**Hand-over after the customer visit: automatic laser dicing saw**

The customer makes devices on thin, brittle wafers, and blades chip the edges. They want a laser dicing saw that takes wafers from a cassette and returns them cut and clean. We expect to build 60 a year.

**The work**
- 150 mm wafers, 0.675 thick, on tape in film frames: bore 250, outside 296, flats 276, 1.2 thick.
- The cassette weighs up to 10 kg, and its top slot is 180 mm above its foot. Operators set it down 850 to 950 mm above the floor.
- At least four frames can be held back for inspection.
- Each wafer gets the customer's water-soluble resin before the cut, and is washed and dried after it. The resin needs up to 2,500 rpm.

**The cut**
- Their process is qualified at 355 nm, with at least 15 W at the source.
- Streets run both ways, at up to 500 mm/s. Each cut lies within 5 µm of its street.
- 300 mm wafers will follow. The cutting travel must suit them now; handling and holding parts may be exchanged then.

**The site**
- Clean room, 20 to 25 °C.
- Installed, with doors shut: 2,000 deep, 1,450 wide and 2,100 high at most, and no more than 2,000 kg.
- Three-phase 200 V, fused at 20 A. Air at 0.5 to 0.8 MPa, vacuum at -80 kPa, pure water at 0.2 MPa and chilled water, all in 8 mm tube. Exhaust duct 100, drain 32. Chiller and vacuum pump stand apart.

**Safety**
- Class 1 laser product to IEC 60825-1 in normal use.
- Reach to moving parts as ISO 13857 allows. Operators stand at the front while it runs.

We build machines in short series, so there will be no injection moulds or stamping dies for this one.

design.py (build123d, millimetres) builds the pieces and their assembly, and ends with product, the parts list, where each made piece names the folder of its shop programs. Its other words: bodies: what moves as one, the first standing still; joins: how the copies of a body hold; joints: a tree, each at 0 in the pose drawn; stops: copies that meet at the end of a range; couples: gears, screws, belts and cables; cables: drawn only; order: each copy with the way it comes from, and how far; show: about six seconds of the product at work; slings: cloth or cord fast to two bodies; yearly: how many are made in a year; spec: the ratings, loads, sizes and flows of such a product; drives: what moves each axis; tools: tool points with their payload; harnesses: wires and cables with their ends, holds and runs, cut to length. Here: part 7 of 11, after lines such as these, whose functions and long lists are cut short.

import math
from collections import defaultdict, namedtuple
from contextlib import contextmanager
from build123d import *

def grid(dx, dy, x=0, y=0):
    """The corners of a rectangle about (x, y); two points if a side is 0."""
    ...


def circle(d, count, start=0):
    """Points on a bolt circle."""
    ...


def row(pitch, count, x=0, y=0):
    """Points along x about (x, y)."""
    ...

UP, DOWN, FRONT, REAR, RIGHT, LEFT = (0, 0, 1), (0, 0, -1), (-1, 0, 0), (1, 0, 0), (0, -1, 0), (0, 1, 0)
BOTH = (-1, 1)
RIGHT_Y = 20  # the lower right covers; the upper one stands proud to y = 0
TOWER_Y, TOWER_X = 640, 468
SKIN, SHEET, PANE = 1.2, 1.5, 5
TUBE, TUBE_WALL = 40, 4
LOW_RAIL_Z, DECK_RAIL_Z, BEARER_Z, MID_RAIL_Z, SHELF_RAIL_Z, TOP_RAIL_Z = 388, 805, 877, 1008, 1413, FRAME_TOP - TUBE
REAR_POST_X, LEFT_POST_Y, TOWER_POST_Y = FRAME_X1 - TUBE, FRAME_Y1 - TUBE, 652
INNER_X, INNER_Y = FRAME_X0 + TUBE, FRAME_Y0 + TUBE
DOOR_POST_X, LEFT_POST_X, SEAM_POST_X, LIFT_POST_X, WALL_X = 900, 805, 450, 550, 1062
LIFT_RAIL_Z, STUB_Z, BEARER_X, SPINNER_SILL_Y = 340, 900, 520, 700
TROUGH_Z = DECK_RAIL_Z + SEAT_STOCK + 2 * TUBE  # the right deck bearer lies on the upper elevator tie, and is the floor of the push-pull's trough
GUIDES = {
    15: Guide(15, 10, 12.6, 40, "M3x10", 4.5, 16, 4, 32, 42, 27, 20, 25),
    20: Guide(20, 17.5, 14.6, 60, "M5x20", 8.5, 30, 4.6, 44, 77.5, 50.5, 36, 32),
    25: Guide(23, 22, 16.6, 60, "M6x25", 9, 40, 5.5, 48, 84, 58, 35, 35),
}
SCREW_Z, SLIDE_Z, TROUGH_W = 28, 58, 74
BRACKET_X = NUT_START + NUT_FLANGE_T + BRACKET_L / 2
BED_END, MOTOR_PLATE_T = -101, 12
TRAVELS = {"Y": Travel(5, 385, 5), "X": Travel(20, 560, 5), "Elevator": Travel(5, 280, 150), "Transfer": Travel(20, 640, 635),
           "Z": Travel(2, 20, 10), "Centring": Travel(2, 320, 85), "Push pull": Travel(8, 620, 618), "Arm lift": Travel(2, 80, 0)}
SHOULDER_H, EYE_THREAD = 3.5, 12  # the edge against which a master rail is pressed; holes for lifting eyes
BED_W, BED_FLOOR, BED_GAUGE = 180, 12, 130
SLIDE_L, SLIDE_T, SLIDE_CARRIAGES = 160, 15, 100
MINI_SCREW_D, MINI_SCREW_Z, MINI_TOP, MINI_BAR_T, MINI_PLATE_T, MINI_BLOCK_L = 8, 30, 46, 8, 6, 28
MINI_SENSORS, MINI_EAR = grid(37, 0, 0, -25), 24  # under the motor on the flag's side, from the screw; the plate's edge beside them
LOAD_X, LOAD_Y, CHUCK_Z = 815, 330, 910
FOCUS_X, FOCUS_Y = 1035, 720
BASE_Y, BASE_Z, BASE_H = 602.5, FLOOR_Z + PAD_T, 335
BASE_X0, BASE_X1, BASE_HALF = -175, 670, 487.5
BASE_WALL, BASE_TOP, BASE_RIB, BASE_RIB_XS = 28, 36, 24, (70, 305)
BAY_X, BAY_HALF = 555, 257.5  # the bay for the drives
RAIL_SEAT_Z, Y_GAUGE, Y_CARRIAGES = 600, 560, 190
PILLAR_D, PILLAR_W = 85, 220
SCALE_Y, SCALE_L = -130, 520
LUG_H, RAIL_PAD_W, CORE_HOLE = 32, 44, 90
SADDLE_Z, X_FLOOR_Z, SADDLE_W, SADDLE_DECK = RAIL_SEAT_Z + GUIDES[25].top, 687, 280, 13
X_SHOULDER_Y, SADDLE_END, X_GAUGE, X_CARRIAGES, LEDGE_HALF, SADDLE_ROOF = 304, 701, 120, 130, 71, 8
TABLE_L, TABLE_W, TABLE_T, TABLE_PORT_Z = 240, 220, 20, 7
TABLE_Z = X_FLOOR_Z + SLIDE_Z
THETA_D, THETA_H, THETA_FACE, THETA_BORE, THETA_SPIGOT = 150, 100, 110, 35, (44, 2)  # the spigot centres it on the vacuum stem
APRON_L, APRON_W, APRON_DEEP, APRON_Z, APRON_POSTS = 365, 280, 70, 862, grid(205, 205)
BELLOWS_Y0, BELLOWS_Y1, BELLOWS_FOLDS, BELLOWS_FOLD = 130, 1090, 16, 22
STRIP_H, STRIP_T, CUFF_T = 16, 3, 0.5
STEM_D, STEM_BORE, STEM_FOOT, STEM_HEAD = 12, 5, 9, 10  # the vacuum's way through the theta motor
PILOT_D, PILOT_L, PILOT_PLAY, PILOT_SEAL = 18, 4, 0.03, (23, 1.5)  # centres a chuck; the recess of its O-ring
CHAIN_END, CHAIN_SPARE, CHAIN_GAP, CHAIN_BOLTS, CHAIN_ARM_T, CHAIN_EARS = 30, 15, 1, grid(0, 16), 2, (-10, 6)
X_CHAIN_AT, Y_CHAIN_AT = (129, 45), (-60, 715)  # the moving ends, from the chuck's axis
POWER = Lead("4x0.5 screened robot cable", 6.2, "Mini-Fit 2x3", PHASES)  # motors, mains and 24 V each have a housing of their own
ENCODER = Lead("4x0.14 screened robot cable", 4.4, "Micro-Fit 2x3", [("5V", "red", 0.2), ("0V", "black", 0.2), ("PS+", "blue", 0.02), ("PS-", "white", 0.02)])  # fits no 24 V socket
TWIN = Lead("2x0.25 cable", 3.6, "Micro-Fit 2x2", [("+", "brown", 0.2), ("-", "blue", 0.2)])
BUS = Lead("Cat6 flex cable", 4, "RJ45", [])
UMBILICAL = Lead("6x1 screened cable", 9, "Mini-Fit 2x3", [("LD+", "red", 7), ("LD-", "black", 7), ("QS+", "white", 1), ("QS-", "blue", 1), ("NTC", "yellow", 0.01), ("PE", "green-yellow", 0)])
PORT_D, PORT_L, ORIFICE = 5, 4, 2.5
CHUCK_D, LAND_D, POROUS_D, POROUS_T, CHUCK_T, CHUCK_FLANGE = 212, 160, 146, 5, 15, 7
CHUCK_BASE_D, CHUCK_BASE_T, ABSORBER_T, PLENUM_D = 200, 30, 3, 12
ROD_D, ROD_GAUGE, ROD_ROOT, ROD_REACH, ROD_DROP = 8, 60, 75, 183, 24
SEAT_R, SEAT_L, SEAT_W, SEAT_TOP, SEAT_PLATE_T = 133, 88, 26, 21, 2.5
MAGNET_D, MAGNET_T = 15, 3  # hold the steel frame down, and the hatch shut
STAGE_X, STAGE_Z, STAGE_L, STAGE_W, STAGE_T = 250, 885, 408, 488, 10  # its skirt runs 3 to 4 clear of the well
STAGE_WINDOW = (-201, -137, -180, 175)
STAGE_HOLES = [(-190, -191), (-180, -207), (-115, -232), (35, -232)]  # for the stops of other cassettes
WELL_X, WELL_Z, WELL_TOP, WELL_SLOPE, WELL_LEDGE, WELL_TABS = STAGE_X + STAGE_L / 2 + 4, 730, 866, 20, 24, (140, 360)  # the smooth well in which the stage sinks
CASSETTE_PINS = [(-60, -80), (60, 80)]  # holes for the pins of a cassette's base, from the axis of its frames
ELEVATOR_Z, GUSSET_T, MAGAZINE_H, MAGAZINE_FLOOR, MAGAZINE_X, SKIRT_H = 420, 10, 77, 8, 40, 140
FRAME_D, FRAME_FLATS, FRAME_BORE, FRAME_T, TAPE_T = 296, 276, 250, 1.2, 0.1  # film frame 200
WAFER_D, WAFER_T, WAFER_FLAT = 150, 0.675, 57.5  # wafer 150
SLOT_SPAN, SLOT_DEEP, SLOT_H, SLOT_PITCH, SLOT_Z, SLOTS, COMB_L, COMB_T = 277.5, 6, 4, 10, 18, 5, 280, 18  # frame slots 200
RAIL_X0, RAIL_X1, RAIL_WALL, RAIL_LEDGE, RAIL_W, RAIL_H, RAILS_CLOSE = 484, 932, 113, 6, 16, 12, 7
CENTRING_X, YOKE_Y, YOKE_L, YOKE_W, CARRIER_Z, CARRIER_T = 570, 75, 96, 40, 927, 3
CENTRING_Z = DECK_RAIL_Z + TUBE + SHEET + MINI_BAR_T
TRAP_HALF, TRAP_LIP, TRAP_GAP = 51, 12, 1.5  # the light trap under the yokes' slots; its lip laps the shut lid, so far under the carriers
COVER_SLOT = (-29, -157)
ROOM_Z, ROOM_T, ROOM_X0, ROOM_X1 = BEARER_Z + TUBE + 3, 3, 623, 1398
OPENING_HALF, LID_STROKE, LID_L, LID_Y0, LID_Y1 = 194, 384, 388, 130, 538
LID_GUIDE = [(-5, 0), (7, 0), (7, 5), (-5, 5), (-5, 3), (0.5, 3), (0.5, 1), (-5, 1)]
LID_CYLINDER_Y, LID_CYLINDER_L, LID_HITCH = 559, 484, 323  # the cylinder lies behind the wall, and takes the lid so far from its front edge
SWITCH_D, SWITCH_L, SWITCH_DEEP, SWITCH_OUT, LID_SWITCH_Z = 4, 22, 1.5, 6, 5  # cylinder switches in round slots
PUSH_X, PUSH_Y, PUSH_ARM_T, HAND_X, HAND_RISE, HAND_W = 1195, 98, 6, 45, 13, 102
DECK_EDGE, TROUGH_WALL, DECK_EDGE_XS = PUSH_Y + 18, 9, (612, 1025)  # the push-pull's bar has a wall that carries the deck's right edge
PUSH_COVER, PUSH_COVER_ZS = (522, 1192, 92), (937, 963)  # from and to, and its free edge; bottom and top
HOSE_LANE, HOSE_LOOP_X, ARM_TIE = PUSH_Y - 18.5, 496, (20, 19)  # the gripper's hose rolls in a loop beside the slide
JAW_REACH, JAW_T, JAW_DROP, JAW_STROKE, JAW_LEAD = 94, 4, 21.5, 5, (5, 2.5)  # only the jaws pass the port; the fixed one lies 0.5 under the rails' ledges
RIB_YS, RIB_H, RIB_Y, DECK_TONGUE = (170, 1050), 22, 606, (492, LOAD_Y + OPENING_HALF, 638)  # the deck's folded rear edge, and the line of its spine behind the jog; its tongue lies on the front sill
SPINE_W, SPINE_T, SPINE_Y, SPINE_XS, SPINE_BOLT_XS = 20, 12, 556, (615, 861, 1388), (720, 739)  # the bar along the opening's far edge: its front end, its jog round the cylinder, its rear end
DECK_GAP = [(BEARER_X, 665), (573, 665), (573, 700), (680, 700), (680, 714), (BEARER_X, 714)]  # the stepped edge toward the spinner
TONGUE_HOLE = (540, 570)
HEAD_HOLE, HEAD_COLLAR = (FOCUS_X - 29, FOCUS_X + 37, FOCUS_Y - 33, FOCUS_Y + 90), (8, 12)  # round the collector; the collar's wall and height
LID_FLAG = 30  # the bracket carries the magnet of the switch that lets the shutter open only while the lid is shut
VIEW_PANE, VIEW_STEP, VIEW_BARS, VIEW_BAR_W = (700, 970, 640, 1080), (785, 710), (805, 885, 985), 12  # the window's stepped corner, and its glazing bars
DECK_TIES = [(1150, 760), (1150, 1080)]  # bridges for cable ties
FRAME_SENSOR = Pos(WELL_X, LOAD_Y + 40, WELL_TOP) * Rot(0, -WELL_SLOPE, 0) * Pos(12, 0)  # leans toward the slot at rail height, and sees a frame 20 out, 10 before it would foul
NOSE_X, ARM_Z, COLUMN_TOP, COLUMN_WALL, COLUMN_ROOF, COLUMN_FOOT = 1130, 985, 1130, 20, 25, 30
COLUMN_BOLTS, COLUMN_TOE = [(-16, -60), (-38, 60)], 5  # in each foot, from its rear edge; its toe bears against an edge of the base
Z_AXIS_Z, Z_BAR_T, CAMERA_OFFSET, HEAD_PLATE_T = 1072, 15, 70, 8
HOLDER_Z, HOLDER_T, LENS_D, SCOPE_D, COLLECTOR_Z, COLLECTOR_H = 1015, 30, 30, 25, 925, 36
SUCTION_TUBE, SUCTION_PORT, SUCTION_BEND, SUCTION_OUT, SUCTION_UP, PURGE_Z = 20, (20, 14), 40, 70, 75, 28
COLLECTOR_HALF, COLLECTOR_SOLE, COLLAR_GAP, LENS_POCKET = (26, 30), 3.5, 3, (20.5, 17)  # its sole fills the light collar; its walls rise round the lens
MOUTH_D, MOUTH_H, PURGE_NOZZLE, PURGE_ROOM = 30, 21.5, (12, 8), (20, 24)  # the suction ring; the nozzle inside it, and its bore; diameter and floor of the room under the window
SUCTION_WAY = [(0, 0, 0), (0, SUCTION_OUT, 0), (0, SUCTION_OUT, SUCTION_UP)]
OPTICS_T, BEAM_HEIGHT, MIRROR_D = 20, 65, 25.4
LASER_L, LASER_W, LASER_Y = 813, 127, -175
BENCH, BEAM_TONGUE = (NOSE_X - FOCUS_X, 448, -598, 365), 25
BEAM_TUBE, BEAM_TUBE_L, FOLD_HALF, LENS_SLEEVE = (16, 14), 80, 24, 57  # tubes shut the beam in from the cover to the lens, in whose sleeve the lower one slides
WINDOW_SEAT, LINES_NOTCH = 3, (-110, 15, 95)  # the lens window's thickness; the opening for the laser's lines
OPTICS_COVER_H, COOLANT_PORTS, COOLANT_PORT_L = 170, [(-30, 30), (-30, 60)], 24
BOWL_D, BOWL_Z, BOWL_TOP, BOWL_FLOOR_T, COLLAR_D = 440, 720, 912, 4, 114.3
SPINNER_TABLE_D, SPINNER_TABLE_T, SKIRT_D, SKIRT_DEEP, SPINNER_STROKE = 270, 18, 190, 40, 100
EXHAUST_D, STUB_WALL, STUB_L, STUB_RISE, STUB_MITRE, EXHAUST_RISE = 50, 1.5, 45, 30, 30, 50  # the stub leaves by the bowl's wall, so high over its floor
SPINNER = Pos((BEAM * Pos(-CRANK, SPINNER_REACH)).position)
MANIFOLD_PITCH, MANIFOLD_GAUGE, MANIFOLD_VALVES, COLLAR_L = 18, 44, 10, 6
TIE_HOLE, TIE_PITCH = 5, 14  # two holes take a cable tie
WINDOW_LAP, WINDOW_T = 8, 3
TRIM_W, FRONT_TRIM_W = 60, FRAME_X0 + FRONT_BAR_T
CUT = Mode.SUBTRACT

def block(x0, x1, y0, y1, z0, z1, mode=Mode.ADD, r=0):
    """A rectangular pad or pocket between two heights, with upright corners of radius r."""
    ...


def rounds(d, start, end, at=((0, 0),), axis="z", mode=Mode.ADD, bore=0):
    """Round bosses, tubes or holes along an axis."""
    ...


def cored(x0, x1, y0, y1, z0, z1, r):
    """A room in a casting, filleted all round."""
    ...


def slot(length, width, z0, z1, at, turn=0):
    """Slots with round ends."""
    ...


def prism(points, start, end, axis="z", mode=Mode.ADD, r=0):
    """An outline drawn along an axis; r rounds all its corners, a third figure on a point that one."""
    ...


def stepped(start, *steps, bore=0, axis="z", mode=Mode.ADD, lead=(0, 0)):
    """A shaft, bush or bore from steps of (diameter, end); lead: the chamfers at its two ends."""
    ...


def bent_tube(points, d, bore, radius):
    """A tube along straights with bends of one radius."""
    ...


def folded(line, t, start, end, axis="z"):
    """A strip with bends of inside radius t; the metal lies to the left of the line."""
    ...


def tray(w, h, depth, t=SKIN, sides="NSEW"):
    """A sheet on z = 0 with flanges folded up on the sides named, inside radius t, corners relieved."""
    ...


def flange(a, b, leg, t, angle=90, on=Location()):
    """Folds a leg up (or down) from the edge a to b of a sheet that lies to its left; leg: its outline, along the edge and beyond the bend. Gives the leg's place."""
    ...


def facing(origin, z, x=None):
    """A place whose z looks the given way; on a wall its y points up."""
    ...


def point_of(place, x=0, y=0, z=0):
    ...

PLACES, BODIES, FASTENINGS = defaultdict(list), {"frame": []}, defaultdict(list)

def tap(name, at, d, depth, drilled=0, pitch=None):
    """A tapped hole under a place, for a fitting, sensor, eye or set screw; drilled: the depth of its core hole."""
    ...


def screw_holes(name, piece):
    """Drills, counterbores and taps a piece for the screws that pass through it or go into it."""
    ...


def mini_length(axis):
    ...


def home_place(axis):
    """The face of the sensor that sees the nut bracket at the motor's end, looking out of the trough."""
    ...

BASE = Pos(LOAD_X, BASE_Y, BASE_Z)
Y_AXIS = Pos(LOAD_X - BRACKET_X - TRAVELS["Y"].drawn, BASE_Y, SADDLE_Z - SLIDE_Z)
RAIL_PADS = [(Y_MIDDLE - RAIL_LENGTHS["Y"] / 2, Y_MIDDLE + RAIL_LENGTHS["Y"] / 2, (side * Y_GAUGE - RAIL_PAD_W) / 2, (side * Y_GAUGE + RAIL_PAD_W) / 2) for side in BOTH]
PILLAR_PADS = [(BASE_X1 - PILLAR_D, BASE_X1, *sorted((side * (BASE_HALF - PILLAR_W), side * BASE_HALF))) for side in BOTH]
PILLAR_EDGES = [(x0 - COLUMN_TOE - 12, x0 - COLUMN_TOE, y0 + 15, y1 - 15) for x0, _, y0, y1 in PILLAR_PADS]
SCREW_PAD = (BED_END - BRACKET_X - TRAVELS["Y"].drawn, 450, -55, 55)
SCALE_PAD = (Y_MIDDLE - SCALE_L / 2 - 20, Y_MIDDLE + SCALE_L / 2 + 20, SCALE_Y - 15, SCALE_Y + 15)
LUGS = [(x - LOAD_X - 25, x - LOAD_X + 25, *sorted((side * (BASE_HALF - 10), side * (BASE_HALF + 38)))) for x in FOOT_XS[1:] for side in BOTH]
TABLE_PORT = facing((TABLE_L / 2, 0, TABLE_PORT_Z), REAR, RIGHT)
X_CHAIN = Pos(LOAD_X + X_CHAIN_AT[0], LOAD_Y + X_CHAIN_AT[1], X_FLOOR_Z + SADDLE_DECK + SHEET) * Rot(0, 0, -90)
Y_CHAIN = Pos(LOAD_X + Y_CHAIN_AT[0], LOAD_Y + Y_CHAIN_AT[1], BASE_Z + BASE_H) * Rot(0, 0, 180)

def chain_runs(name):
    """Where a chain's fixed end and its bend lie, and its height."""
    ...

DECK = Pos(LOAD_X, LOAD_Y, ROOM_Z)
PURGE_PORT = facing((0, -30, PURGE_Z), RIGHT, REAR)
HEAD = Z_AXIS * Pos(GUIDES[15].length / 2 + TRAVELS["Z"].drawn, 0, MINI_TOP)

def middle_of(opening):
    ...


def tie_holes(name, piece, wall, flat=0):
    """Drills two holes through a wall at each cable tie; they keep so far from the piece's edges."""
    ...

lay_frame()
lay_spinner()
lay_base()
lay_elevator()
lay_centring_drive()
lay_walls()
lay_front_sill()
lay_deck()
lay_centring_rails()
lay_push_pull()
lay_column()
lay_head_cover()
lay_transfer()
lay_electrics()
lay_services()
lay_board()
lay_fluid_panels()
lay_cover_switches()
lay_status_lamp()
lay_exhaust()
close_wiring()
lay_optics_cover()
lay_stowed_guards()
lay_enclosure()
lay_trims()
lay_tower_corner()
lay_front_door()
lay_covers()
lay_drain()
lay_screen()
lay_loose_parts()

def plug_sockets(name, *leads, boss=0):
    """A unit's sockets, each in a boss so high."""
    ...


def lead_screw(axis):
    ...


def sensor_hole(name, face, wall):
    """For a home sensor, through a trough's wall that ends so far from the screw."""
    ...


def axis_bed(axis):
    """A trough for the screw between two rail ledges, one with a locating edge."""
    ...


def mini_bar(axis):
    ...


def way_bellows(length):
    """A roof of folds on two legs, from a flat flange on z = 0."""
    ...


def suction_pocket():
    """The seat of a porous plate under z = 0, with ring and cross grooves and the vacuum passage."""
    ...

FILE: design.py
def base_casting():
    """A ribbed box, open below, with seats for rails, screw, scale and column."""
    seat, floor = RAIL_SEAT_Z - BASE_Z, SADDLE_Z - SLIDE_Z - BASE_Z
    block(BASE_X0, BASE_X1, -BASE_HALF, BASE_HALF, 0, BASE_H, r=15)
    block(BAY_X, BASE_X1 + 50, -BAY_HALF, BAY_HALF, 0, BASE_H, CUT, r=20)
    xs = (BASE_X0 + BASE_WALL - BASE_RIB / 2, *BASE_RIB_XS, BAY_X - BASE_WALL + BASE_RIB / 2)
    ys = (BASE_WALL - BASE_RIB / 2 - BASE_HALF, -Y_GAUGE / 2, 0, Y_GAUGE / 2, BASE_HALF - BASE_WALL + BASE_RIB / 2)
    for x0, x1 in zip(xs, xs[1:]):
        for y0, y1 in zip(ys, ys[1:]):
            cored(x0 + BASE_RIB / 2, x1 - BASE_RIB / 2, y0 + BASE_RIB / 2, y1 - BASE_RIB / 2, -20, BASE_H - BASE_TOP, 15)
        rounds(CORE_HOLE, -BASE_HALF, BASE_HALF, [(150, (x0 + x1) / 2)], "y", CUT)  # core holes, which also take lifting bars
    for side in BOTH:
        cored(BAY_X, BASE_X1 - BASE_WALL, side * (BAY_HALF + BASE_WALL), side * (BASE_HALF - BASE_WALL), -20, BASE_H - BASE_TOP, 15)
    for edges in (*RAIL_PADS, SCREW_PAD):
        block(*edges, BASE_H, seat)
    for edges in PILLAR_PADS:
        block(*edges, BASE_H, seat, r=15)
    for x0, x1, y0, y1 in PILLAR_EDGES:
        block(x0, x1 + COLUMN_TOE, y0, y1, BASE_H, seat)
        block(x0, x1, y0, y1, seat, seat + SHOULDER_H)
    for edges in LUGS:
        block(*edges, 0, LUG_H, r=8)
    block(*RAIL_PADS[0][:3], -(Y_GAUGE + GUIDES[25].wide) / 2, seat, seat + SHOULDER_H)
    block(*SCREW_PAD[:2], -TROUGH_W / 2, TROUGH_W / 2, floor, seat, CUT)
    block(*SCALE_PAD, BASE_H, BASE_H + 5)


def make_base():
    with BuildPart() as base:
        base_casting()
        screw_holes("Base", base)
        sensor_hole("Base", BASE.inverse() * Y_AXIS * home_place("Y"), SCREW_PAD[3])
    return base.part


def make_scale():
    with BuildPart() as piece:
        block(-SCALE_L / 2, SCALE_L / 2, -9, 9, 0, 46)
        block(-SCALE_L / 2 - 14, SCALE_L / 2 + 14, -9, 9, 0, 10)
        block(15 - SCALE_L / 2, SCALE_L / 2 - 15, -2.1, 2.1, 30, 46, CUT)
        screw_holes("Scale", piece)
    return piece.part


def make_scale_head():
    with BuildPart() as scale_head:
        block(-32, 32, -9, 9, -23, 0)
        block(-20, 20, -2, 2, -36, -23)
        screw_holes("Scale head", scale_head)
    return scale_head.part

def saddle_casting():
    """Rides on the Y carriages and carries the X rails on two ledges, one with a locating edge."""
    under, ledge = SADDLE_Z - X_FLOOR_Z, SLIDE_Z - GUIDES[20].top
    block(BED_END, SADDLE_END, -SADDLE_W / 2, SADDLE_W / 2, under, SADDLE_DECK)
    block(BED_END, SADDLE_END, -LEDGE_HALF, LEDGE_HALF, SADDLE_DECK, ledge)
    block(BED_END, SADDLE_END, -TROUGH_W / 2, (GUIDES[20].wide - X_GAUGE) / 2, ledge, ledge + SHOULDER_H)
    block(BED_END, SADDLE_END, -TROUGH_W / 2, TROUGH_W / 2, 0, ledge, CUT)
    for x, _ in row(160, 3, BASE_Y - X_SHOULDER_Y):
        for side in BOTH:
            cored(x - 70, x + 70, side * 45, side * 118, under - 20, -SADDLE_ROOF, 12)


def make_saddle():
    with BuildPart() as saddle:
        saddle_casting()
        screw_holes("Saddle", saddle)
        sensor_hole("Saddle", home_place("X"), LEDGE_HALF)
        for x, y in grid(320, 190, BASE_Y - X_SHOULDER_Y)[::3]:
            tap("Saddle", Pos(x, y, SADDLE_DECK), EYE_THREAD, SADDLE_DECK + SADDLE_ROOF)
    return saddle.part


def make_table():
    """The chuck's vacuum runs through a drilling from the left end to the stem."""
    with BuildPart() as table:
        block(-TABLE_L / 2, TABLE_L / 2, -TABLE_W / 2, TABLE_W / 2, 0, TABLE_T, r=6)
        rounds(THETA_SPIGOT[0], TABLE_T - THETA_SPIGOT[1] - 0.5, TABLE_T, mode=CUT, bore=THETA_SPIGOT[0] - 22)
        screw_holes("Table", table)
        stepped(TABLE_PORT_Z - 3, (STEM_BORE, TABLE_T - STEM_FOOT), (STEM_D, TABLE_T), mode=CUT)
        tap("Table", TABLE_PORT, PORT_D, 7, TABLE_L / 2)
        for post in APRON_POSTS:
            tap("Table", Pos(*post, TABLE_T), 6, TABLE_T)
    return table.part


def make_vacuum_stem():
    with BuildPart() as vacuum_stem:
        seal, d = THETA_H + STEM_HEAD / 2, STEM_D - 0.2
        stepped(-STEM_FOOT, (STEM_D + 0.04, 0), (STEM_D + 2, THETA_H - PILOT_L - 2), (d, seal - 1), (STEM_D - 2.5, seal + 1), (d, THETA_H + STEM_HEAD), bore=STEM_BORE, lead=(0.5, 0.5))
    return vacuum_stem.part


def make_x_chain_arm():
    """Takes the chain's moving end, and the tie of its lines."""
    with BuildPart() as x_chain_arm:
        top, middle = X_CHAIN.position.Z + chain_runs("X chain")[2] + CHAIN_GAP - TABLE_Z - TABLE_T, X_CHAIN_AT[0] - TABLE_W / 2
        folded([(-19, 0), (0, 0), (0, top), (middle + 17, top)], CHAIN_ARM_T, -34, CHAIN_END / 2, "-y")
        rounds(4.5, top, top + CHAIN_ARM_T, grid(12, 0, middle, CHAIN_END / 2 + 10), mode=CUT)
        screw_holes("X chain arm", x_chain_arm)
    return x_chain_arm.part


def make_y_chain_arm():
    with BuildPart() as y_chain_arm:
        middle = Y_CHAIN.position.Y - X_SHOULDER_Y - SADDLE_END
        folded([(-41, 0), (CHAIN_ARM_T, 0), (CHAIN_ARM_T, middle + 24)], CHAIN_ARM_T, -CHAIN_END, CHAIN_END, "x")
        rounds(4.5, 0, CHAIN_ARM_T, grid(12, 0, middle, -10), "y", CUT)
        screw_holes("Y chain arm", y_chain_arm)
    return y_chain_arm.part


def make_theta_motor_case():
    with BuildPart() as theta_motor_case:
        stepped(-THETA_SPIGOT[1], (THETA_SPIGOT[0] - PILOT_PLAY, 0), (THETA_D + 32, 10), (THETA_D, THETA_H - 8), bore=THETA_BORE)
        rounds(THETA_FACE + 0.1, 40, THETA_H, mode=CUT)
        plug_sockets("Theta motor case", POWER, ENCODER, boss=13)
        screw_holes("Theta motor case", theta_motor_case)
    return theta_motor_case.part


def make_theta_motor_rotor():
    with BuildPart() as theta_motor_rotor:
        rounds(THETA_FACE, 40, THETA_H, bore=THETA_BORE)
        screw_holes("Theta motor rotor", theta_motor_rotor)
    return theta_motor_rotor.part


def make_bellows_guide():
    with BuildPart() as bellows_guide:
        ledge, top = APRON_Z - APRON_DEEP - 1 - X_FLOOR_Z - SADDLE_DECK - SHEET, APRON_Z + 4 - X_FLOOR_Z - SADDLE_DECK
        edge, half = APRON_L / 2 + 3 + SHEET, (BELLOWS_Y1 - BELLOWS_Y0) / 2 + 15
        folded([(112, 0), (150, 0), (150, ledge), (edge, ledge), (edge, top)], SHEET, -half, half, "-y")
        screw_holes("Bellows guide", bellows_guide)
    return bellows_guide.part


def make_bellows_end():
    with BuildPart() as bellows_end:
        tray(APRON_L + 6, APRON_DEEP - 2, 15, SHEET, "EW")
        screw_holes("Bellows end", bellows_end)
    return bellows_end.part


def make_apron_post():
    with BuildPart() as apron_post:
        prism(circle(11.5, 6), 0, APRON_Z - 2 - TABLE_Z - TABLE_T)
        rounds(6, -10, 0)
        screw_holes("Apron post", apron_post)
    return apron_post.part


def make_table_apron():
    with BuildPart() as table_apron:
        tray(APRON_L, APRON_W, APRON_DEEP, 2)
        rounds(THETA_FACE + 6, 0, 2, mode=CUT)
        block(X_CHAIN_AT[0] - 45, X_CHAIN_AT[0] + 21, -APRON_W / 2, APRON_W / 2, 38, APRON_DEEP, CUT)  # passes the drag chain
        screw_holes("Table apron", table_apron)
    return table_apron.part


def make_bellows_strip():
    with BuildPart() as bellows_strip:
        block(-APRON_L / 2 + 8, APRON_L / 2 - 8, -STRIP_H / 2, STRIP_H / 2, 0, STRIP_T)
        screw_holes("Bellows strip", bellows_strip)
    return bellows_strip.part


def make_right_bellows():
    with BuildPart() as right_bellows:
        way_bellows(LOAD_Y - APRON_W / 2 - BELLOWS_Y0)
        screw_holes("Right bellows", right_bellows)
    return right_bellows.part


def make_left_bellows():
    with BuildPart() as left_bellows:
        way_bellows(BELLOWS_Y1 - LOAD_Y - APRON_W / 2)
        screw_holes("Left bellows", left_bellows)
    return left_bellows.part


def make_chuck_base():
    """Centred in the rotor; it turns on the vacuum stem's O-ring."""
    with BuildPart() as chuck_base:
        stepped(-PILOT_L, (THETA_BORE - PILOT_PLAY, 0), (THETA_D, 6), (CHUCK_BASE_D, CHUCK_BASE_T), lead=(0.5, 0.5))
        stepped(-PILOT_L, (STEM_D, CHUCK_BASE_T - PILOT_L - 1), (PILOT_D, CHUCK_BASE_T - PILOT_SEAL[1]), (PILOT_SEAL[0], CHUCK_BASE_T), mode=CUT, lead=(1, 0))
        height = CHUCK_T + CHUCK_BASE_T - ROD_DROP
        for start, end in ((ROD_ROOT - 2, CHUCK_BASE_D), (-CHUCK_BASE_D, 2 - ROD_ROOT)):
            rounds(ROD_D, start, end, grid(ROD_GAUGE, 0, 0, height), "x", CUT)
            rounds(ROD_D, start, end, grid(0, ROD_GAUGE, height), "y", CUT)
        screw_holes("Chuck base", chuck_base)
    return chuck_base.part


def make_chuck_body():
    """Wafer chuck 150: a lapped land round the porous plate."""
    with BuildPart() as chuck_body:
        stepped(-CHUCK_T - PILOT_L, (PILOT_D - PILOT_PLAY, -CHUCK_T), (CHUCK_D, CHUCK_FLANGE - CHUCK_T), (LAND_D, 0), lead=(0.5, 0))
        suction_pocket()
        screw_holes("Chuck body", chuck_body)
    return chuck_body.part


def make_porous_plate():
    with BuildPart() as porous_plate:
        rounds(POROUS_D - 0.1, -POROUS_T, 0)
    return porous_plate.part


def make_absorber_ring():
    """Takes the beam, out of focus, where it overruns the wafer."""
    with BuildPart() as absorber_ring:
        rounds(CHUCK_D, 0, ABSORBER_T, bore=LAND_D + 1)
        screw_holes("Absorber ring", absorber_ring)
    return absorber_ring.part


def make_seat_rod():
    with BuildPart() as seat_rod:
        stepped(0, (ROD_D + 0.03, 20), (ROD_D - 0.05, ROD_REACH - ROD_ROOT), axis="x", lead=(0.5, 0.8))
    return seat_rod.part


def make_frame_seat():
    """A bridge that slides on two rods to suit the frame."""
    with BuildPart() as frame_seat:
        block(-SEAT_W / 2, SEAT_W / 2, -SEAT_L / 2, SEAT_L / 2, -9, SEAT_TOP - SEAT_PLATE_T)
        prism([(-21, -9), (21, -9), (21, 9, 5.5), (-21, 9, 5.5)], -SEAT_W / 2, SEAT_W / 2, "x", CUT)
        rounds(ROD_D, -SEAT_W / 2, SEAT_W / 2, grid(ROD_GAUGE, 0), "x", CUT)
        rounds(MAGNET_D + 0.1, SEAT_TOP - SEAT_PLATE_T - MAGNET_T, SEAT_TOP, mode=CUT)
        screw_holes("Frame seat", frame_seat)
        tap("Frame seat", facing((0, SEAT_L / 2, 0), LEFT), 4, (SEAT_L - ROD_GAUGE) / 2)
    return frame_seat.part


def make_magnet():
    with BuildPart() as magnet:
        rounds(MAGNET_D, 0, MAGNET_T)
    return magnet.part


def make_seat_plate():
    with BuildPart() as seat_plate:
        block(-SEAT_W / 2, SEAT_W / 2, -SEAT_L / 2, SEAT_L / 2, 0, SEAT_PLATE_T)
        screw_holes("Seat plate", seat_plate)
    return seat_plate.part


def make_thumb_screw():
    with BuildPart() as thumb_screw:
        stepped(0, (4, 14), (8, 22), (14, 32))
    return thumb_screw.part


# ---- Pieces: elevator, rails, deck and push-pull -------------------------------------------------------------------

def rail_carrier(side):
    x0, x1, inner, outer = RAIL_X0 - CENTRING_X, RAIL_X1 - CENTRING_X, RAIL_WALL - RAIL_LEDGE - YOKE_Y, RAIL_WALL + RAIL_W - YOKE_Y
    outline = [(x0, outer), (x0, inner), (-YOKE_L / 2, inner), (-YOKE_L / 2, -YOKE_W / 2), (62, -YOKE_W / 2), (120, inner), (x1, inner), (x1, outer)]
    prism([(x, side * y) for x, y in outline], 0, CARRIER_T)


def on_deck(x0, x1, y0, y1):
    return x0 - LOAD_X, x1 - LOAD_X, y0 - LOAD_Y, y1 - LOAD_Y


def view_outline(grow, y0=VIEW_PANE[2], y1=VIEW_PANE[3]):
    """The deck's window between two lines across it, made larger all round."""
    x0, x1, near, far = (v + side * grow for v, side in zip(on_deck(*VIEW_PANE[:2], y0, y1), BOTH * 2))
    x, y = VIEW_STEP[0] - LOAD_X - grow, VIEW_STEP[1] - LOAD_Y - grow
    return [(x1, near), (x1, far), (x0, far), *([(x0, y), (x, y), (x, near)] if near < y else [(x0, near)])]


def make_elevator_bed():
    with BuildPart() as elevator_bed:
        axis_bed("Elevator")
        screw_holes("Elevator bed", elevator_bed)
    return elevator_bed.part


def make_stage_gusset():
    """Its back edge butts on the slide plate's face, square to its top."""
    with BuildPart() as stage_gusset:
        back = LIFT_POST_X - BED_FLOOR - SLIDE_Z - SLIDE_T - STAGE_X
        middle = ELEVATOR_Z + BRACKET_X + TRAVELS["Elevator"].drawn - (STAGE_Z - STAGE_T - MAGAZINE_H - MAGAZINE_FLOOR)
        neck, foot = middle - 12, middle - SLIDE_L / 2  # the neck stays under the well's liner
        prism([(back, foot), (back, neck), (200, neck, 7), (200, 0), (-120, 0), (-120, -24), (200, foot)], -GUSSET_T / 2, GUSSET_T / 2, "-y")
        prism([(170, -35), (-30, -35), (170, -190)], -GUSSET_T / 2, GUSSET_T / 2, "-y", CUT, r=12)
        screw_holes("Stage gusset", stage_gusset)
    return stage_gusset.part


def make_magazine_floor():
    with BuildPart() as magazine_floor:
        block(-120, 200, -155, 155, -MAGAZINE_FLOOR, 0, r=6)
        screw_holes("Magazine floor", magazine_floor)
    return magazine_floor.part


def make_magazine_comb():
    """Frame slots 200, for frames that are taken out for inspection."""
    with BuildPart() as magazine_comb:
        block(-COMB_L / 2, COMB_L / 2, -COMB_T / 2, COMB_T / 2, 0, MAGAZINE_H)
        for k in range(SLOTS):
            block(-COMB_L / 2, COMB_L / 2, -COMB_T / 2, SLOT_DEEP - COMB_T / 2, SLOT_Z + k * SLOT_PITCH, SLOT_Z + k * SLOT_PITCH + SLOT_H, CUT)
        screw_holes("Magazine comb", magazine_comb)
    return magazine_comb.part


def make_magazine_stop():
    """The frames are pushed home against it."""
    with BuildPart() as magazine_stop:
        block(-152, 152, -30, 30, 0, 4, r=4)
        screw_holes("Magazine stop", magazine_stop)
    return magazine_stop.part


def make_film_frame():
    with BuildPart() as film_frame:
        rounds(FRAME_D, 0, FRAME_T, bore=FRAME_BORE)
        block(-FRAME_FLATS / 2, FRAME_FLATS / 2, -FRAME_FLATS / 2, FRAME_FLATS / 2, 0, FRAME_T, Mode.INTERSECT)
        for x, flare in ((-60.4, -12), (63.5, 12)):
            prism([(x, 126), (x, 140), (x + flare, 140), (x + flare, 133)], 0, FRAME_T, mode=CUT)
    return film_frame.part


def make_dicing_tape():
    with BuildPart() as dicing_tape:
        rounds(SPINNER_TABLE_D, 0, TAPE_T)
        block(-132, 132, -FRAME_D / 2, FRAME_D / 2, 0, TAPE_T, Mode.INTERSECT)
    return dicing_tape.part


def make_wafer():
    with BuildPart() as wafer:
        rounds(WAFER_D, 0, WAFER_T)
        block(-WAFER_D / 2, WAFER_D / 2, math.sqrt(WAFER_D ** 2 - WAFER_FLAT ** 2) / 2, WAFER_D, 0, WAFER_T, CUT)
    return wafer.part


def make_cassette_stage():
    with BuildPart() as cassette_stage:
        x0, x1, y0, y1 = STAGE_WINDOW
        block(-STAGE_L / 2, STAGE_L / 2, -STAGE_W / 2, STAGE_W / 2, -STAGE_T, 0, r=3)
        block(x0, x1, y0, y1, -3, 0, CUT, r=16)
        block(x0 + 5, x1 - 5, y0 + 5, y1 - 5, -STAGE_T, 0, CUT, r=12)
        for x, near, far in ((52, -175, -75), (82, -210, -80)):  # slots for the guides of smaller cassettes
            slot(far - near, 6, -STAGE_T, 0, [(x, (near + far) / 2)], 90)
        rounds(8, -STAGE_T, 0, [(MAGAZINE_X + x, y) for x, y in CASSETTE_PINS], mode=CUT)
        rounds(4, -STAGE_T, 0, STAGE_HOLES, mode=CUT)
        screw_holes("Cassette stage", cassette_stage)
    return cassette_stage.part


def make_stage_window():
    with BuildPart() as stage_window:
        x0, x1, y0, y1 = STAGE_WINDOW
        block(x0 + 0.3, x1 - 0.3, y0 + 0.3, y1 - 0.3, -3, 0, r=16)
        block(x0 - 20, x0 + 16, -70, 30, -3, 0, CUT, r=12)
    return stage_window.part


def make_stage_skirt():
    """Closes the gap under the raised stage."""
    with BuildPart() as stage_skirt:
        front, half = -STAGE_L / 2 - 2, STAGE_W / 2 + 2
        folded([(STAGE_L / 2, half), (front, half), (front, -half), (STAGE_L / 2, -half)], 2, -SKIRT_H, 0)
        screw_holes("Stage skirt", stage_skirt)
    return stage_skirt.part


def make_well_liner():
    """Sides and rear of the stage's well, flush with the trims: nothing overhangs the rising stage. The front bar is the fourth wall."""
    with BuildPart() as well_liner:
        front, right, left = FRONT_TRIM_W + 0.5 - WELL_X, RIGHT_Y + TRIM_W - LOAD_Y, TOWER_Y - 1 - TRIM_W - LOAD_Y
        seat, top, slope = DECK_RAIL_Z + TUBE - WELL_Z, WELL_TOP - WELL_Z, math.radians(WELL_SLOPE)
        first, last = (x - WELL_X for x in WELL_TABS)
        folded([(front, left), (0, left), (0, right), (front, right)], SHEET, 0, seat + SHEET)
        block(first - 2, last + 2, right - 5, left + 5, seat - 4, top, CUT)
        folded([(INNER_Y - 22 - LOAD_Y, seat), (right - SHEET, seat), (right - SHEET, seat - 10)], SHEET, first, last, "x")
        folded([(left + SHEET, seat - 10), (left + SHEET, seat), (TOWER_POST_Y - TUBE + 22 - LOAD_Y, seat)], SHEET, first, last, "x")
        folded([(WELL_LEDGE * math.cos(slope), top + WELL_LEDGE * math.sin(slope)), (0, top), (0, seat - 10)], SHEET, 3 - left, -3 - right, "-y")
        tap("Well liner", PLACES["Well liner"][0].inverse() * FRAME_SENSOR, 5, SHEET, pitch=0.5)
        screw_holes("Well liner", well_liner)
    return well_liner.part


def make_cassette_guide():
    with BuildPart() as cassette_guide:
        block(-42, 42, -8, 8, 0, 8, r=2)
        screw_holes("Cassette guide", cassette_guide)
    return cassette_guide.part


def make_centring_bar():
    with BuildPart() as centring_bar:
        mini_bar("Centring")
        screw_holes("Centring bar", centring_bar)
    return centring_bar.part


def make_centring_lead_screw():
    """A special of the motor's maker: a right-hand and a left-hand length, pinned into the sleeve that stops both nuts."""
    with BuildPart() as centring_lead_screw:
        lead_screw("Centring")
        middle, half = MINI_PLATE_T + mini_length("Centring") / 2, YOKE_Y - RAILS_CLOSE - MINI_BLOCK_L / 2
        rounds(14, middle - half, middle + half)
    return centring_lead_screw.part


def make_rail_yoke():
    """Reaches round the centring cover."""
    with BuildPart() as rail_yoke:
        height = CARRIER_Z - CENTRING_Z - MINI_TOP
        block(-YOKE_W / 2, YOKE_W / 2, -YOKE_L / 2, YOKE_L / 2, 0, height)
        block(-YOKE_W / 2, YOKE_W / 2, 10 - YOKE_L / 2, YOKE_L / 2 - 10, 6, height, CUT)
        screw_holes("Rail yoke", rail_yoke)
    return rail_yoke.part


def make_centring_cover():
    with BuildPart() as centring_cover:
        block(12 - YOKE_L / 2, YOKE_L / 2 - 12, -OPENING_HALF - 15, OPENING_HALF + 15, 0, SHEET)
        slot(50, 8, 0, SHEET, [COVER_SLOT], 90)
        screw_holes("Centring cover", centring_cover)
    return centring_cover.part


def make_light_trap():
    """A black channel round the centring drive: it shuts the yokes' slots off from the cut."""
    top = CARRIER_Z - TRAP_GAP - DECK_RAIL_Z - TUBE
    with BuildPart() as light_trap:
        folded([(-TRAP_HALF, top), (-TRAP_HALF, 0), (TRAP_HALF, 0), (TRAP_HALF, top - SHEET), (TRAP_HALF + TRAP_LIP, top - SHEET)], SHEET, 1 - OPENING_HALF, OPENING_HALF - 1, "-y")
        block(0, 2 * TRAP_HALF, OPENING_HALF - 16, OPENING_HALF, top - 3 * SHEET, top, CUT)  # clear of the lid's bracket
        screw_holes("Light trap", light_trap)
    return light_trap.part


def make_right_rail_carrier():
    with BuildPart() as right_rail_carrier:
        rail_carrier(-1)
        screw_holes("Right rail carrier", right_rail_carrier)
    return right_rail_carrier.part


def make_left_rail_carrier():
    with BuildPart() as left_rail_carrier:
        rail_carrier(1)
        screw_holes("Left rail carrier", left_rail_carrier)
    return left_rail_carrier.part


def make_frame_rail():
    with BuildPart() as frame_rail:
        half = (RAIL_X1 - RAIL_X0) / 2
        prism([(-RAIL_LEDGE, 0), (RAIL_W, 0), (RAIL_W, RAIL_H), (0, RAIL_H), (0, RAIL_H / 2), (-RAIL_LEDGE, RAIL_H / 2)], -half, half, "x")
        for end in BOTH:  # lead-ins
            prism([(end * half, 0), (end * half, 4), (end * (half - 15), 0)], RAIL_H / 2, RAIL_H, mode=CUT)
        screw_holes("Frame rail", frame_rail)
    return frame_rail.part


def make_deck():
    """Roof of the stages, open over the loading place and under the head."""
    with BuildPart() as deck:
        block(*on_deck(BEARER_X, ROOM_X1, DECK_EDGE, LEFT_POST_Y - 1), -ROOM_T, 0)
        block(BEARER_X - LOAD_X - 20, ROOM_X0 + LID_STROKE - LOAD_X, -OPENING_HALF, OPENING_HALF, -ROOM_T, 0, CUT, r=6)
        rounds(BOWL_D + 6, -ROOM_T, 0, [point_of(DECK.inverse() * SPINNER)[:2]], mode=CUT)
        block(*on_deck(*HEAD_HOLE), -ROOM_T, 0, CUT, r=4)
        rounds(12, -ROOM_T, 0, [(FOCUS_X - LOAD_X, FOCUS_Y - CAMERA_OFFSET - LOAD_Y)], mode=CUT)
        block(*on_deck(DECK_TONGUE[0], BEARER_X, *DECK_TONGUE[1:]), -ROOM_T, 0)
        rounds(6, -ROOM_T, 0, [(TONGUE_HOLE[0] - LOAD_X, TONGUE_HOLE[1] - LOAD_Y)], mode=CUT)
        prism(view_outline(0), -ROOM_T, 0, mode=CUT, r=6)
        prism([(x - LOAD_X, y - LOAD_Y) for x, y in DECK_GAP], -ROOM_T, 0, mode=CUT)
        block(*on_deck(PUSH_X - 2, ROOM_X1, DECK_EDGE, PUSH_Y + MINI_EAR + 1), -ROOM_T, 0, CUT)  # passes the push-pull's motor
        root, edge, y0, y1 = on_deck(ROOM_X1 - 2 * ROOM_T, ROOM_X1, *RIB_YS)
        block(root, edge, y0 - ROOM_T, y1 + ROOM_T, -ROOM_T, 0, CUT)
        flange((root, y0), (root, y1), [(y1 - y0, RIB_H), (0, RIB_H)], ROOM_T, -90, Pos(0, 0, -ROOM_T))
        slot(10, 4, -ROOM_T, 0, [p for x, y in DECK_TIES for p in grid(12, 0, x - LOAD_X, y - LOAD_Y)], 90)
        rounds(7, -ROOM_T, 0, grid(22, 0, *point_of(DECK.inverse() * PLACES["Sill switch"][0])[:2]), mode=CUT)
        tie_holes("Deck", deck, ROOM_T)
        screw_holes("Deck", deck)
    return deck.part


def make_light_collar():
    """The collector dips into it, so that no ray from the cut passes the deck."""
    with BuildPart() as light_collar:
        wall, height = HEAD_COLLAR
        pad(HEAD_HOLE, 0, height, wall, r=wall + 4)
        pad(HEAD_HOLE, 0, height, mode=CUT, r=4)
    return light_collar.part


def make_deck_spine():
    with BuildPart() as deck_spine:
        (start, jog, end), over, mitre = SPINE_XS, RIB_Y - SPINE_Y, math.tan(math.radians(22.5))
        near, far = ([(0, y), (jog - start - mitre * y, y), (jog - start + over - mitre * y, over + y), (end - start, over + y)] for y in (-SPINE_W / 2, SPINE_W / 2))
        prism(near + far[::-1], 0, SPINE_T, r=3)
        screw_holes("Deck spine", deck_spine)
    return deck_spine.part


def make_deck_window():
    with BuildPart() as deck_window:
        prism(view_outline(WINDOW_LAP), 0, WINDOW_T, r=6)
    return deck_window.part


def make_glazing_frame():
    with BuildPart() as glazing_frame:
        prism(view_outline(WINDOW_LAP), 0, SHEET, r=6)
        lines = [VIEW_PANE[2], *VIEW_BARS, VIEW_PANE[3]]
        for y0, y1 in zip(lines, lines[1:]):
            prism(view_outline(-VIEW_BAR_W / 2, y0, y1), 0, SHEET, mode=CUT, r=3)
    return glazing_frame.part


def make_lid_guide():
    with BuildPart() as lid_guide:
        half = (ROOM_X1 - ROOM_X0) / 2
        prism(LID_GUIDE, -half, half, "x")
        screw_holes("Lid guide", lid_guide)
    return lid_guide.part


def make_lid_cylinder():
    with BuildPart() as lid_cylinder:
        half = LID_CYLINDER_L / 2
        block(-half, half, -13, 13, 0, 9)
        block(14 - half, half - 14, -13, 13, 0, 28)
        block(-LID_STROKE / 2 - 25, LID_STROKE / 2 + 25, -13, 13, 12, 28, CUT)
        prism([(-7, 12), (7, 12), (10, 20), (-10, 20)], 14 - half, half - 14, "x")
        rounds(9, 14 - half - COLLAR_L, 14 - half, grid(16, 0, 0, 22), "x", bore=4)  # both ports lie at the rear end
        rounds(SWITCH_D, -half, half, [(SWITCH_DEEP - 13, LID_SWITCH_Z)], "x", CUT)
        screw_holes("Lid cylinder", lid_cylinder)
    return lid_cylinder.part


def make_cylinder_switch():
    """Slides along the slot to the piston's magnet, and is clamped there by its own screw; z = 0 is the cylinder's face."""
    with BuildPart() as cylinder_switch:
        rounds(SWITCH_D, -SWITCH_L / 2, SWITCH_L / 2, [(0, -SWITCH_DEEP)], "x")
        block(-SWITCH_L / 2, SWITCH_L / 2, -1.2, 1.2, -SWITCH_DEEP, 1)
        block(0, SWITCH_L / 2, -2.2, 2.2, 1, SWITCH_OUT)
    return cylinder_switch.part


def make_lid_slider():
    with BuildPart() as lid_slider:
        block(-25, 25, -13, 13, 13, 30)
        prism([(-7.05, 12), (7.05, 12), (10.07, 20.05), (-10.07, 20.05)], -25, 25, "x", CUT)
        screw_holes("Lid slider", lid_slider)
    return lid_slider.part


def make_lid():
    with BuildPart() as lid:
        block(0, LID_L, 0, LID_Y1 - LID_Y0, 0, SHEET, r=2)
    return lid.part


def make_lid_bracket():
    with BuildPart() as lid_bracket:
        folded([(-LID_FLAG - 5, 30), (28, 30), (28, 1 + SHEET), (48, 1 + SHEET)], 2, -20, 20, "x")
        screw_holes("Lid bracket", lid_bracket)
    return lid_bracket.part


def make_push_pull_bar():
    with BuildPart() as push_pull_bar:
        half, wall, top = GUIDES[15].width / 2, PUSH_Y - DECK_EDGE, ROOM_Z - ROOM_T - TROUGH_Z - MINI_BAR_T
        prism([(half, -MINI_BAR_T), (half, 0), (wall, 0), (wall, top), (wall - TROUGH_WALL, top), (wall - TROUGH_WALL, -MINI_BAR_T)], 0, mini_length("Push pull"), "x")
        screw_holes("Push pull bar", push_pull_bar)
    return push_pull_bar.part


def make_push_arm():
    """Comes out from under the slide's cover, steps up, and reaches over the right rail."""
    with BuildPart() as push_arm:
        axis, top, tip = PUSH_Y - LOAD_Y, HAND_RISE + PUSH_ARM_T, HAND_X + 20
        prism([(-14, -18, 3), (25, -18), (25, 20, 3), (-14, 20, 3)], 0, PUSH_ARM_T)
        block(13, 25, -18, -11, PUSH_ARM_T, HAND_RISE)
        prism([(13, -11), (13, axis - 12, 3), (tip, axis - 12, 3), (tip, axis + 12, 3), (25, axis + 12, 7), (25, -11)], HAND_RISE, top)
        rounds(TIE_HOLE, 0, PUSH_ARM_T, [(ARM_TIE[0], ARM_TIE[1] - 5)], mode=CUT)  # for the tie of the air hose
        block(15, 25, -18, 20, 0, 2, CUT)  # the tie passes over the slide's flag
        screw_holes("Push arm", push_arm)
    return push_arm.part


def make_push_pull_cover():
    """Roofs the hose's loop, and screens the sunken screw and rail from the door."""
    with BuildPart() as push_pull_cover:
        (x0, x1, edge), (z0, z1) = PUSH_COVER, PUSH_COVER_ZS
        folded([(edge - INNER_Y - SHEET, 0), (0, 0), (0, z0 - z1)], SKIN, 0, x1 - x0, "x")
        screw_holes("Push pull cover", push_pull_cover)
    return push_pull_cover.part


def make_gripper_cover():
    with BuildPart() as gripper_cover:
        folded([(33, -17), (33, 0), (-20, 0)], SKIN, -HAND_W / 2, HAND_W / 2, "-y")
        folded([(HAND_W / 2 + 2 * SKIN, -30), (HAND_W / 2 + 2 * SKIN, 0), (0, 0)], SKIN, -20, 30, "x")
        screw_holes("Gripper cover", gripper_cover)
    return gripper_cover.part


def make_gripper():
    low, (lead, rise) = -JAW_DROP - JAW_T, JAW_LEAD
    with BuildPart() as gripper:
        prism([(-20, 0), (-20, low), (JAW_REACH, low), (JAW_REACH, -JAW_DROP - rise), (JAW_REACH - lead, -JAW_DROP), (20, -JAW_DROP), (20, 0)], -12, 12, "-y")
        block(12, 20, -6.05, 6.05, -JAW_DROP, -4, CUT)
        block(12, 16, -9.05, 9.05, -JAW_DROP, -4, CUT)
        rounds(9, -20 - COLLAR_L, -20, [(0, -8)], "x", bore=4)
        screw_holes("Gripper", gripper)
    return gripper.part


def make_gripper_jaw():
    face, (lead, rise) = JAW_STROKE - JAW_DROP, JAW_LEAD
    with BuildPart() as gripper_jaw:
        block(12.05, 15.95, -9, 9, face, -4)
        prism([(15, face), (JAW_REACH - lead, face), (JAW_REACH, face + rise), (JAW_REACH, face + JAW_T), (15, face + JAW_T)], -6, 6, "-y")
    return gripper_jaw.part

# ---- Pieces: column, head and optics -------------------------------------------------------------------------------

def column_casting():
    """Two channel pillars under a ribbed table that reaches over the stages."""
    nose, under, top = NOSE_X - LOAD_X, ARM_Z - RAIL_SEAT_Z, COLUMN_TOP - RAIL_SEAT_Z
    pitch, web = (2 * BASE_HALF - COLUMN_WALL) / 5, BASE_X1 - PILLAR_D + COLUMN_ROOF
    block(nose, BASE_X1, -BASE_HALF, BASE_HALF, under, top, r=15)
    for y, _ in row(pitch, 5):
        cored(nose + COLUMN_ROOF, BASE_X1 - PILLAR_D, y - (pitch - COLUMN_WALL) / 2, y + (pitch - COLUMN_WALL) / 2, under - 20, top - COLUMN_ROOF, 12)
    for x0, x1, y0, y1 in PILLAR_PADS:
        block(x0, x1, y0, y1, 0, under, r=15)
        block(x0 - COLUMN_TOE, x0, y0 + 15, y1 - 15, 0, COLUMN_FOOT)
        cored(web, x1 + 20, y0 + 28, y1 - 28, COLUMN_FOOT, top - COLUMN_FOOT, 12)
    cored(web, BASE_X1 + 20, PILLAR_W - BASE_HALF, BASE_HALF - PILLAR_W, under + COLUMN_WALL, top - COLUMN_FOOT, 12)


def make_column():
    with BuildPart() as column:
        column_casting()
        screw_holes("Column", column)
        for side in BOTH:
            tap("Column", Pos(BASE_X1 - 130, side * (BASE_HALF - 100), COLUMN_TOP - RAIL_SEAT_Z), EYE_THREAD, COLUMN_ROOF)
    return column.part


def make_z_bar():
    with BuildPart() as z_bar:
        block(0, mini_length("Z"), -16, CAMERA_OFFSET + 16, -Z_BAR_T, 0)
        screw_holes("Z bar", z_bar)
    return z_bar.part


def make_head_bracket():
    """Holds lens and microscope side by side."""
    with BuildPart() as head_bracket:
        top, _, axis = point_of(HEAD.inverse() * Pos(FOCUS_X, FOCUS_Y, HOLDER_Z))
        under, far = top + HOLDER_T, CAMERA_OFFSET + 22
        prism([(-16, -30), (top + 76, -30), (top + 76, 30), (under, 30, 11), (under, far), (-16, far)], 0, HEAD_PLATE_T)
        block(top, under, -30, far, 0, axis + 23)
        screw_holes("Head bracket", head_bracket)
        for y, d in ((0, LENS_D), (CAMERA_OFFSET, SCOPE_D)):
            rounds(d, top, under, [(y, axis)], "x", CUT)
            tap("Head bracket", Pos(top + HOLDER_T / 2, y, axis + 23), 4, 23)
    return head_bracket.part


def make_focusing_lens():
    with BuildPart() as focusing_lens:
        stepped(-50, (LENS_D - 0.04, 0), (LENS_D + 8, 6), (BEAM_TUBE[0] + 6, LENS_SLEEVE), bore=14)
        rounds(BEAM_TUBE[0] + 3, 6, LENS_SLEEVE, mode=CUT)
    return focusing_lens.part


def make_microscope():
    with BuildPart() as microscope:
        stepped(-70, (SCOPE_D - 5, -45), (SCOPE_D - 0.04, 0), (SCOPE_D + 6, 60))
        block(-14.5, 14.5, -14.5, 14.5, 60, 95)
        rounds(16, -38, 0, [(30, 0)], "y")
        plug_sockets("Microscope", BUS, TWIN)
    return microscope.part


def make_debris_collector():
    """Two rooms: purge air sweeps the window in the upper one and leaves by the nozzle; the stub draws the dust in through the ring round it."""
    (depth, height), (x, y), top = SUCTION_PORT, COLLECTOR_HALF, HOLDER_Z - HOLDER_T - COLLECTOR_Z - 0.2
    with BuildPart() as debris_collector:
        block(-x, x, -y, y, 0, top, r=1)
        pad(HEAD_HOLE, 0, COLLECTOR_SOLE, -COLLAR_GAP, r=1, at=[a - b for a, b in zip(middle_of(HEAD_HOLE), (FOCUS_X, FOCUS_Y))])
        block(-LENS_POCKET[0], 2 * x, -LENS_POCKET[1], LENS_POCKET[1], COLLECTOR_H, top, CUT, r=9)  # the head bracket closes it behind and above
        screw_holes("Debris collector", debris_collector)
        stepped(0, (PURGE_NOZZLE[1], PURGE_ROOM[1]), (PURGE_ROOM[0], COLLECTOR_H - WINDOW_SEAT), (MIRROR_D + 0.1, COLLECTOR_H), mode=CUT)
        rounds(MOUTH_D, 0, MOUTH_H, mode=CUT, bore=PURGE_NOZZLE[0])
        rounds(14, MOUTH_D / 2 - 3, y, [(height, 0)], "y", CUT)
        rounds(SUCTION_TUBE + 0.1, depth, y, [(height, 0)], "y", CUT)
        tap("Debris collector", PURGE_PORT, PORT_D, 7, y)
    return debris_collector.part


def make_lens_window():
    with BuildPart() as lens_window:
        rounds(MIRROR_D, 0, WINDOW_SEAT)
    return lens_window.part


def make_suction_stub():
    with BuildPart() as suction_stub:
        bent_tube(SUCTION_WAY, SUCTION_TUBE, SUCTION_TUBE - 2 * STUB_WALL, SUCTION_BEND)
    return suction_stub.part


def make_optical_plate():
    with BuildPart() as optical_plate:
        x0, x1, y0, y1 = BENCH
        prism([(x0, y0), (x1, y0), (x1, y1), (x0, y1), (x0, BEAM_TONGUE, 9), (-BEAM_TONGUE, BEAM_TONGUE), (-BEAM_TONGUE, -BEAM_TONGUE), (x0, -BEAM_TONGUE, 9)], -OPTICS_T, 0)
        rounds(BEAM_TUBE[0] + 0.1, -OPTICS_T, 0, mode=CUT)
        screw_holes("Optical plate", optical_plate)
    return optical_plate.part


def make_laser_head():
    with BuildPart() as laser_head:
        block(-LASER_W / 2, LASER_W / 2, -LASER_L / 2, LASER_L / 2, 0, LASER_W)
        for _, y in grid(0, LASER_L - 80):
            block(-LASER_W / 2 - 16, LASER_W / 2 + 16, y - 20, y + 20, 0, 10)
        rounds(36, LASER_L / 2, LASER_L / 2 + 15, [(BEAM_HEIGHT, 0)], "y", bore=10)
        rounds(15, LASER_L / 2, LASER_L / 2 + COOLANT_PORT_L, COOLANT_PORTS, "-y", bore=8)
        plug_sockets("Laser head", UMBILICAL)
        screw_holes("Laser head", laser_head)
    return laser_head.part


def make_mirror_mount():
    """Two lockable fine screws tilt the sprung front plate about a ball; the mirror lies in it under a threaded ring."""
    with BuildPart() as mirror_mount:
        low, high = BEAM_HEIGHT - 22, BEAM_HEIGHT + 22
        block(-49, -13, -16, 16, 0, 8, r=3)
        block(-24, -13, -16, 16, 0, low)
        block(-24, -13, -22, 22, low, high)
        block(-10, -1, -22, 22, low, high)
        corners = grid(34, 34, 0, BEAM_HEIGHT)
        rounds(5, -13, -10, corners[1:], "x")
        for d, end in ((10, -27), (8, -36)):
            rounds(d, end, -24, corners[1:3], "x")
        rounds(MIRROR_D, -1, 0, [(0, BEAM_HEIGHT)], "x")
        rounds(MIRROR_D + 5, -1, 1.5, [(0, BEAM_HEIGHT)], "x", bore=MIRROR_D - 2)
        screw_holes("Mirror mount", mirror_mount)
    return mirror_mount.part


def make_shutter():
    with BuildPart() as shutter:
        block(-40, 40, -15, 15, 0, 8)
        block(-25, 25, -15, 15, 0, BEAM_HEIGHT + 25)
        rounds(10, -15, 15, [(BEAM_HEIGHT, 0)], "y", CUT)
        screw_holes("Shutter", shutter)
    return shutter.part


def make_attenuator():
    with BuildPart() as attenuator:
        block(-40, 40, -30, 30, 0, 8)
        block(-25, 25, -30, 30, 0, BEAM_HEIGHT + 35)
        rounds(10, -30, 30, [(BEAM_HEIGHT, 0)], "y", CUT)
        screw_holes("Attenuator", attenuator)
    return attenuator.part
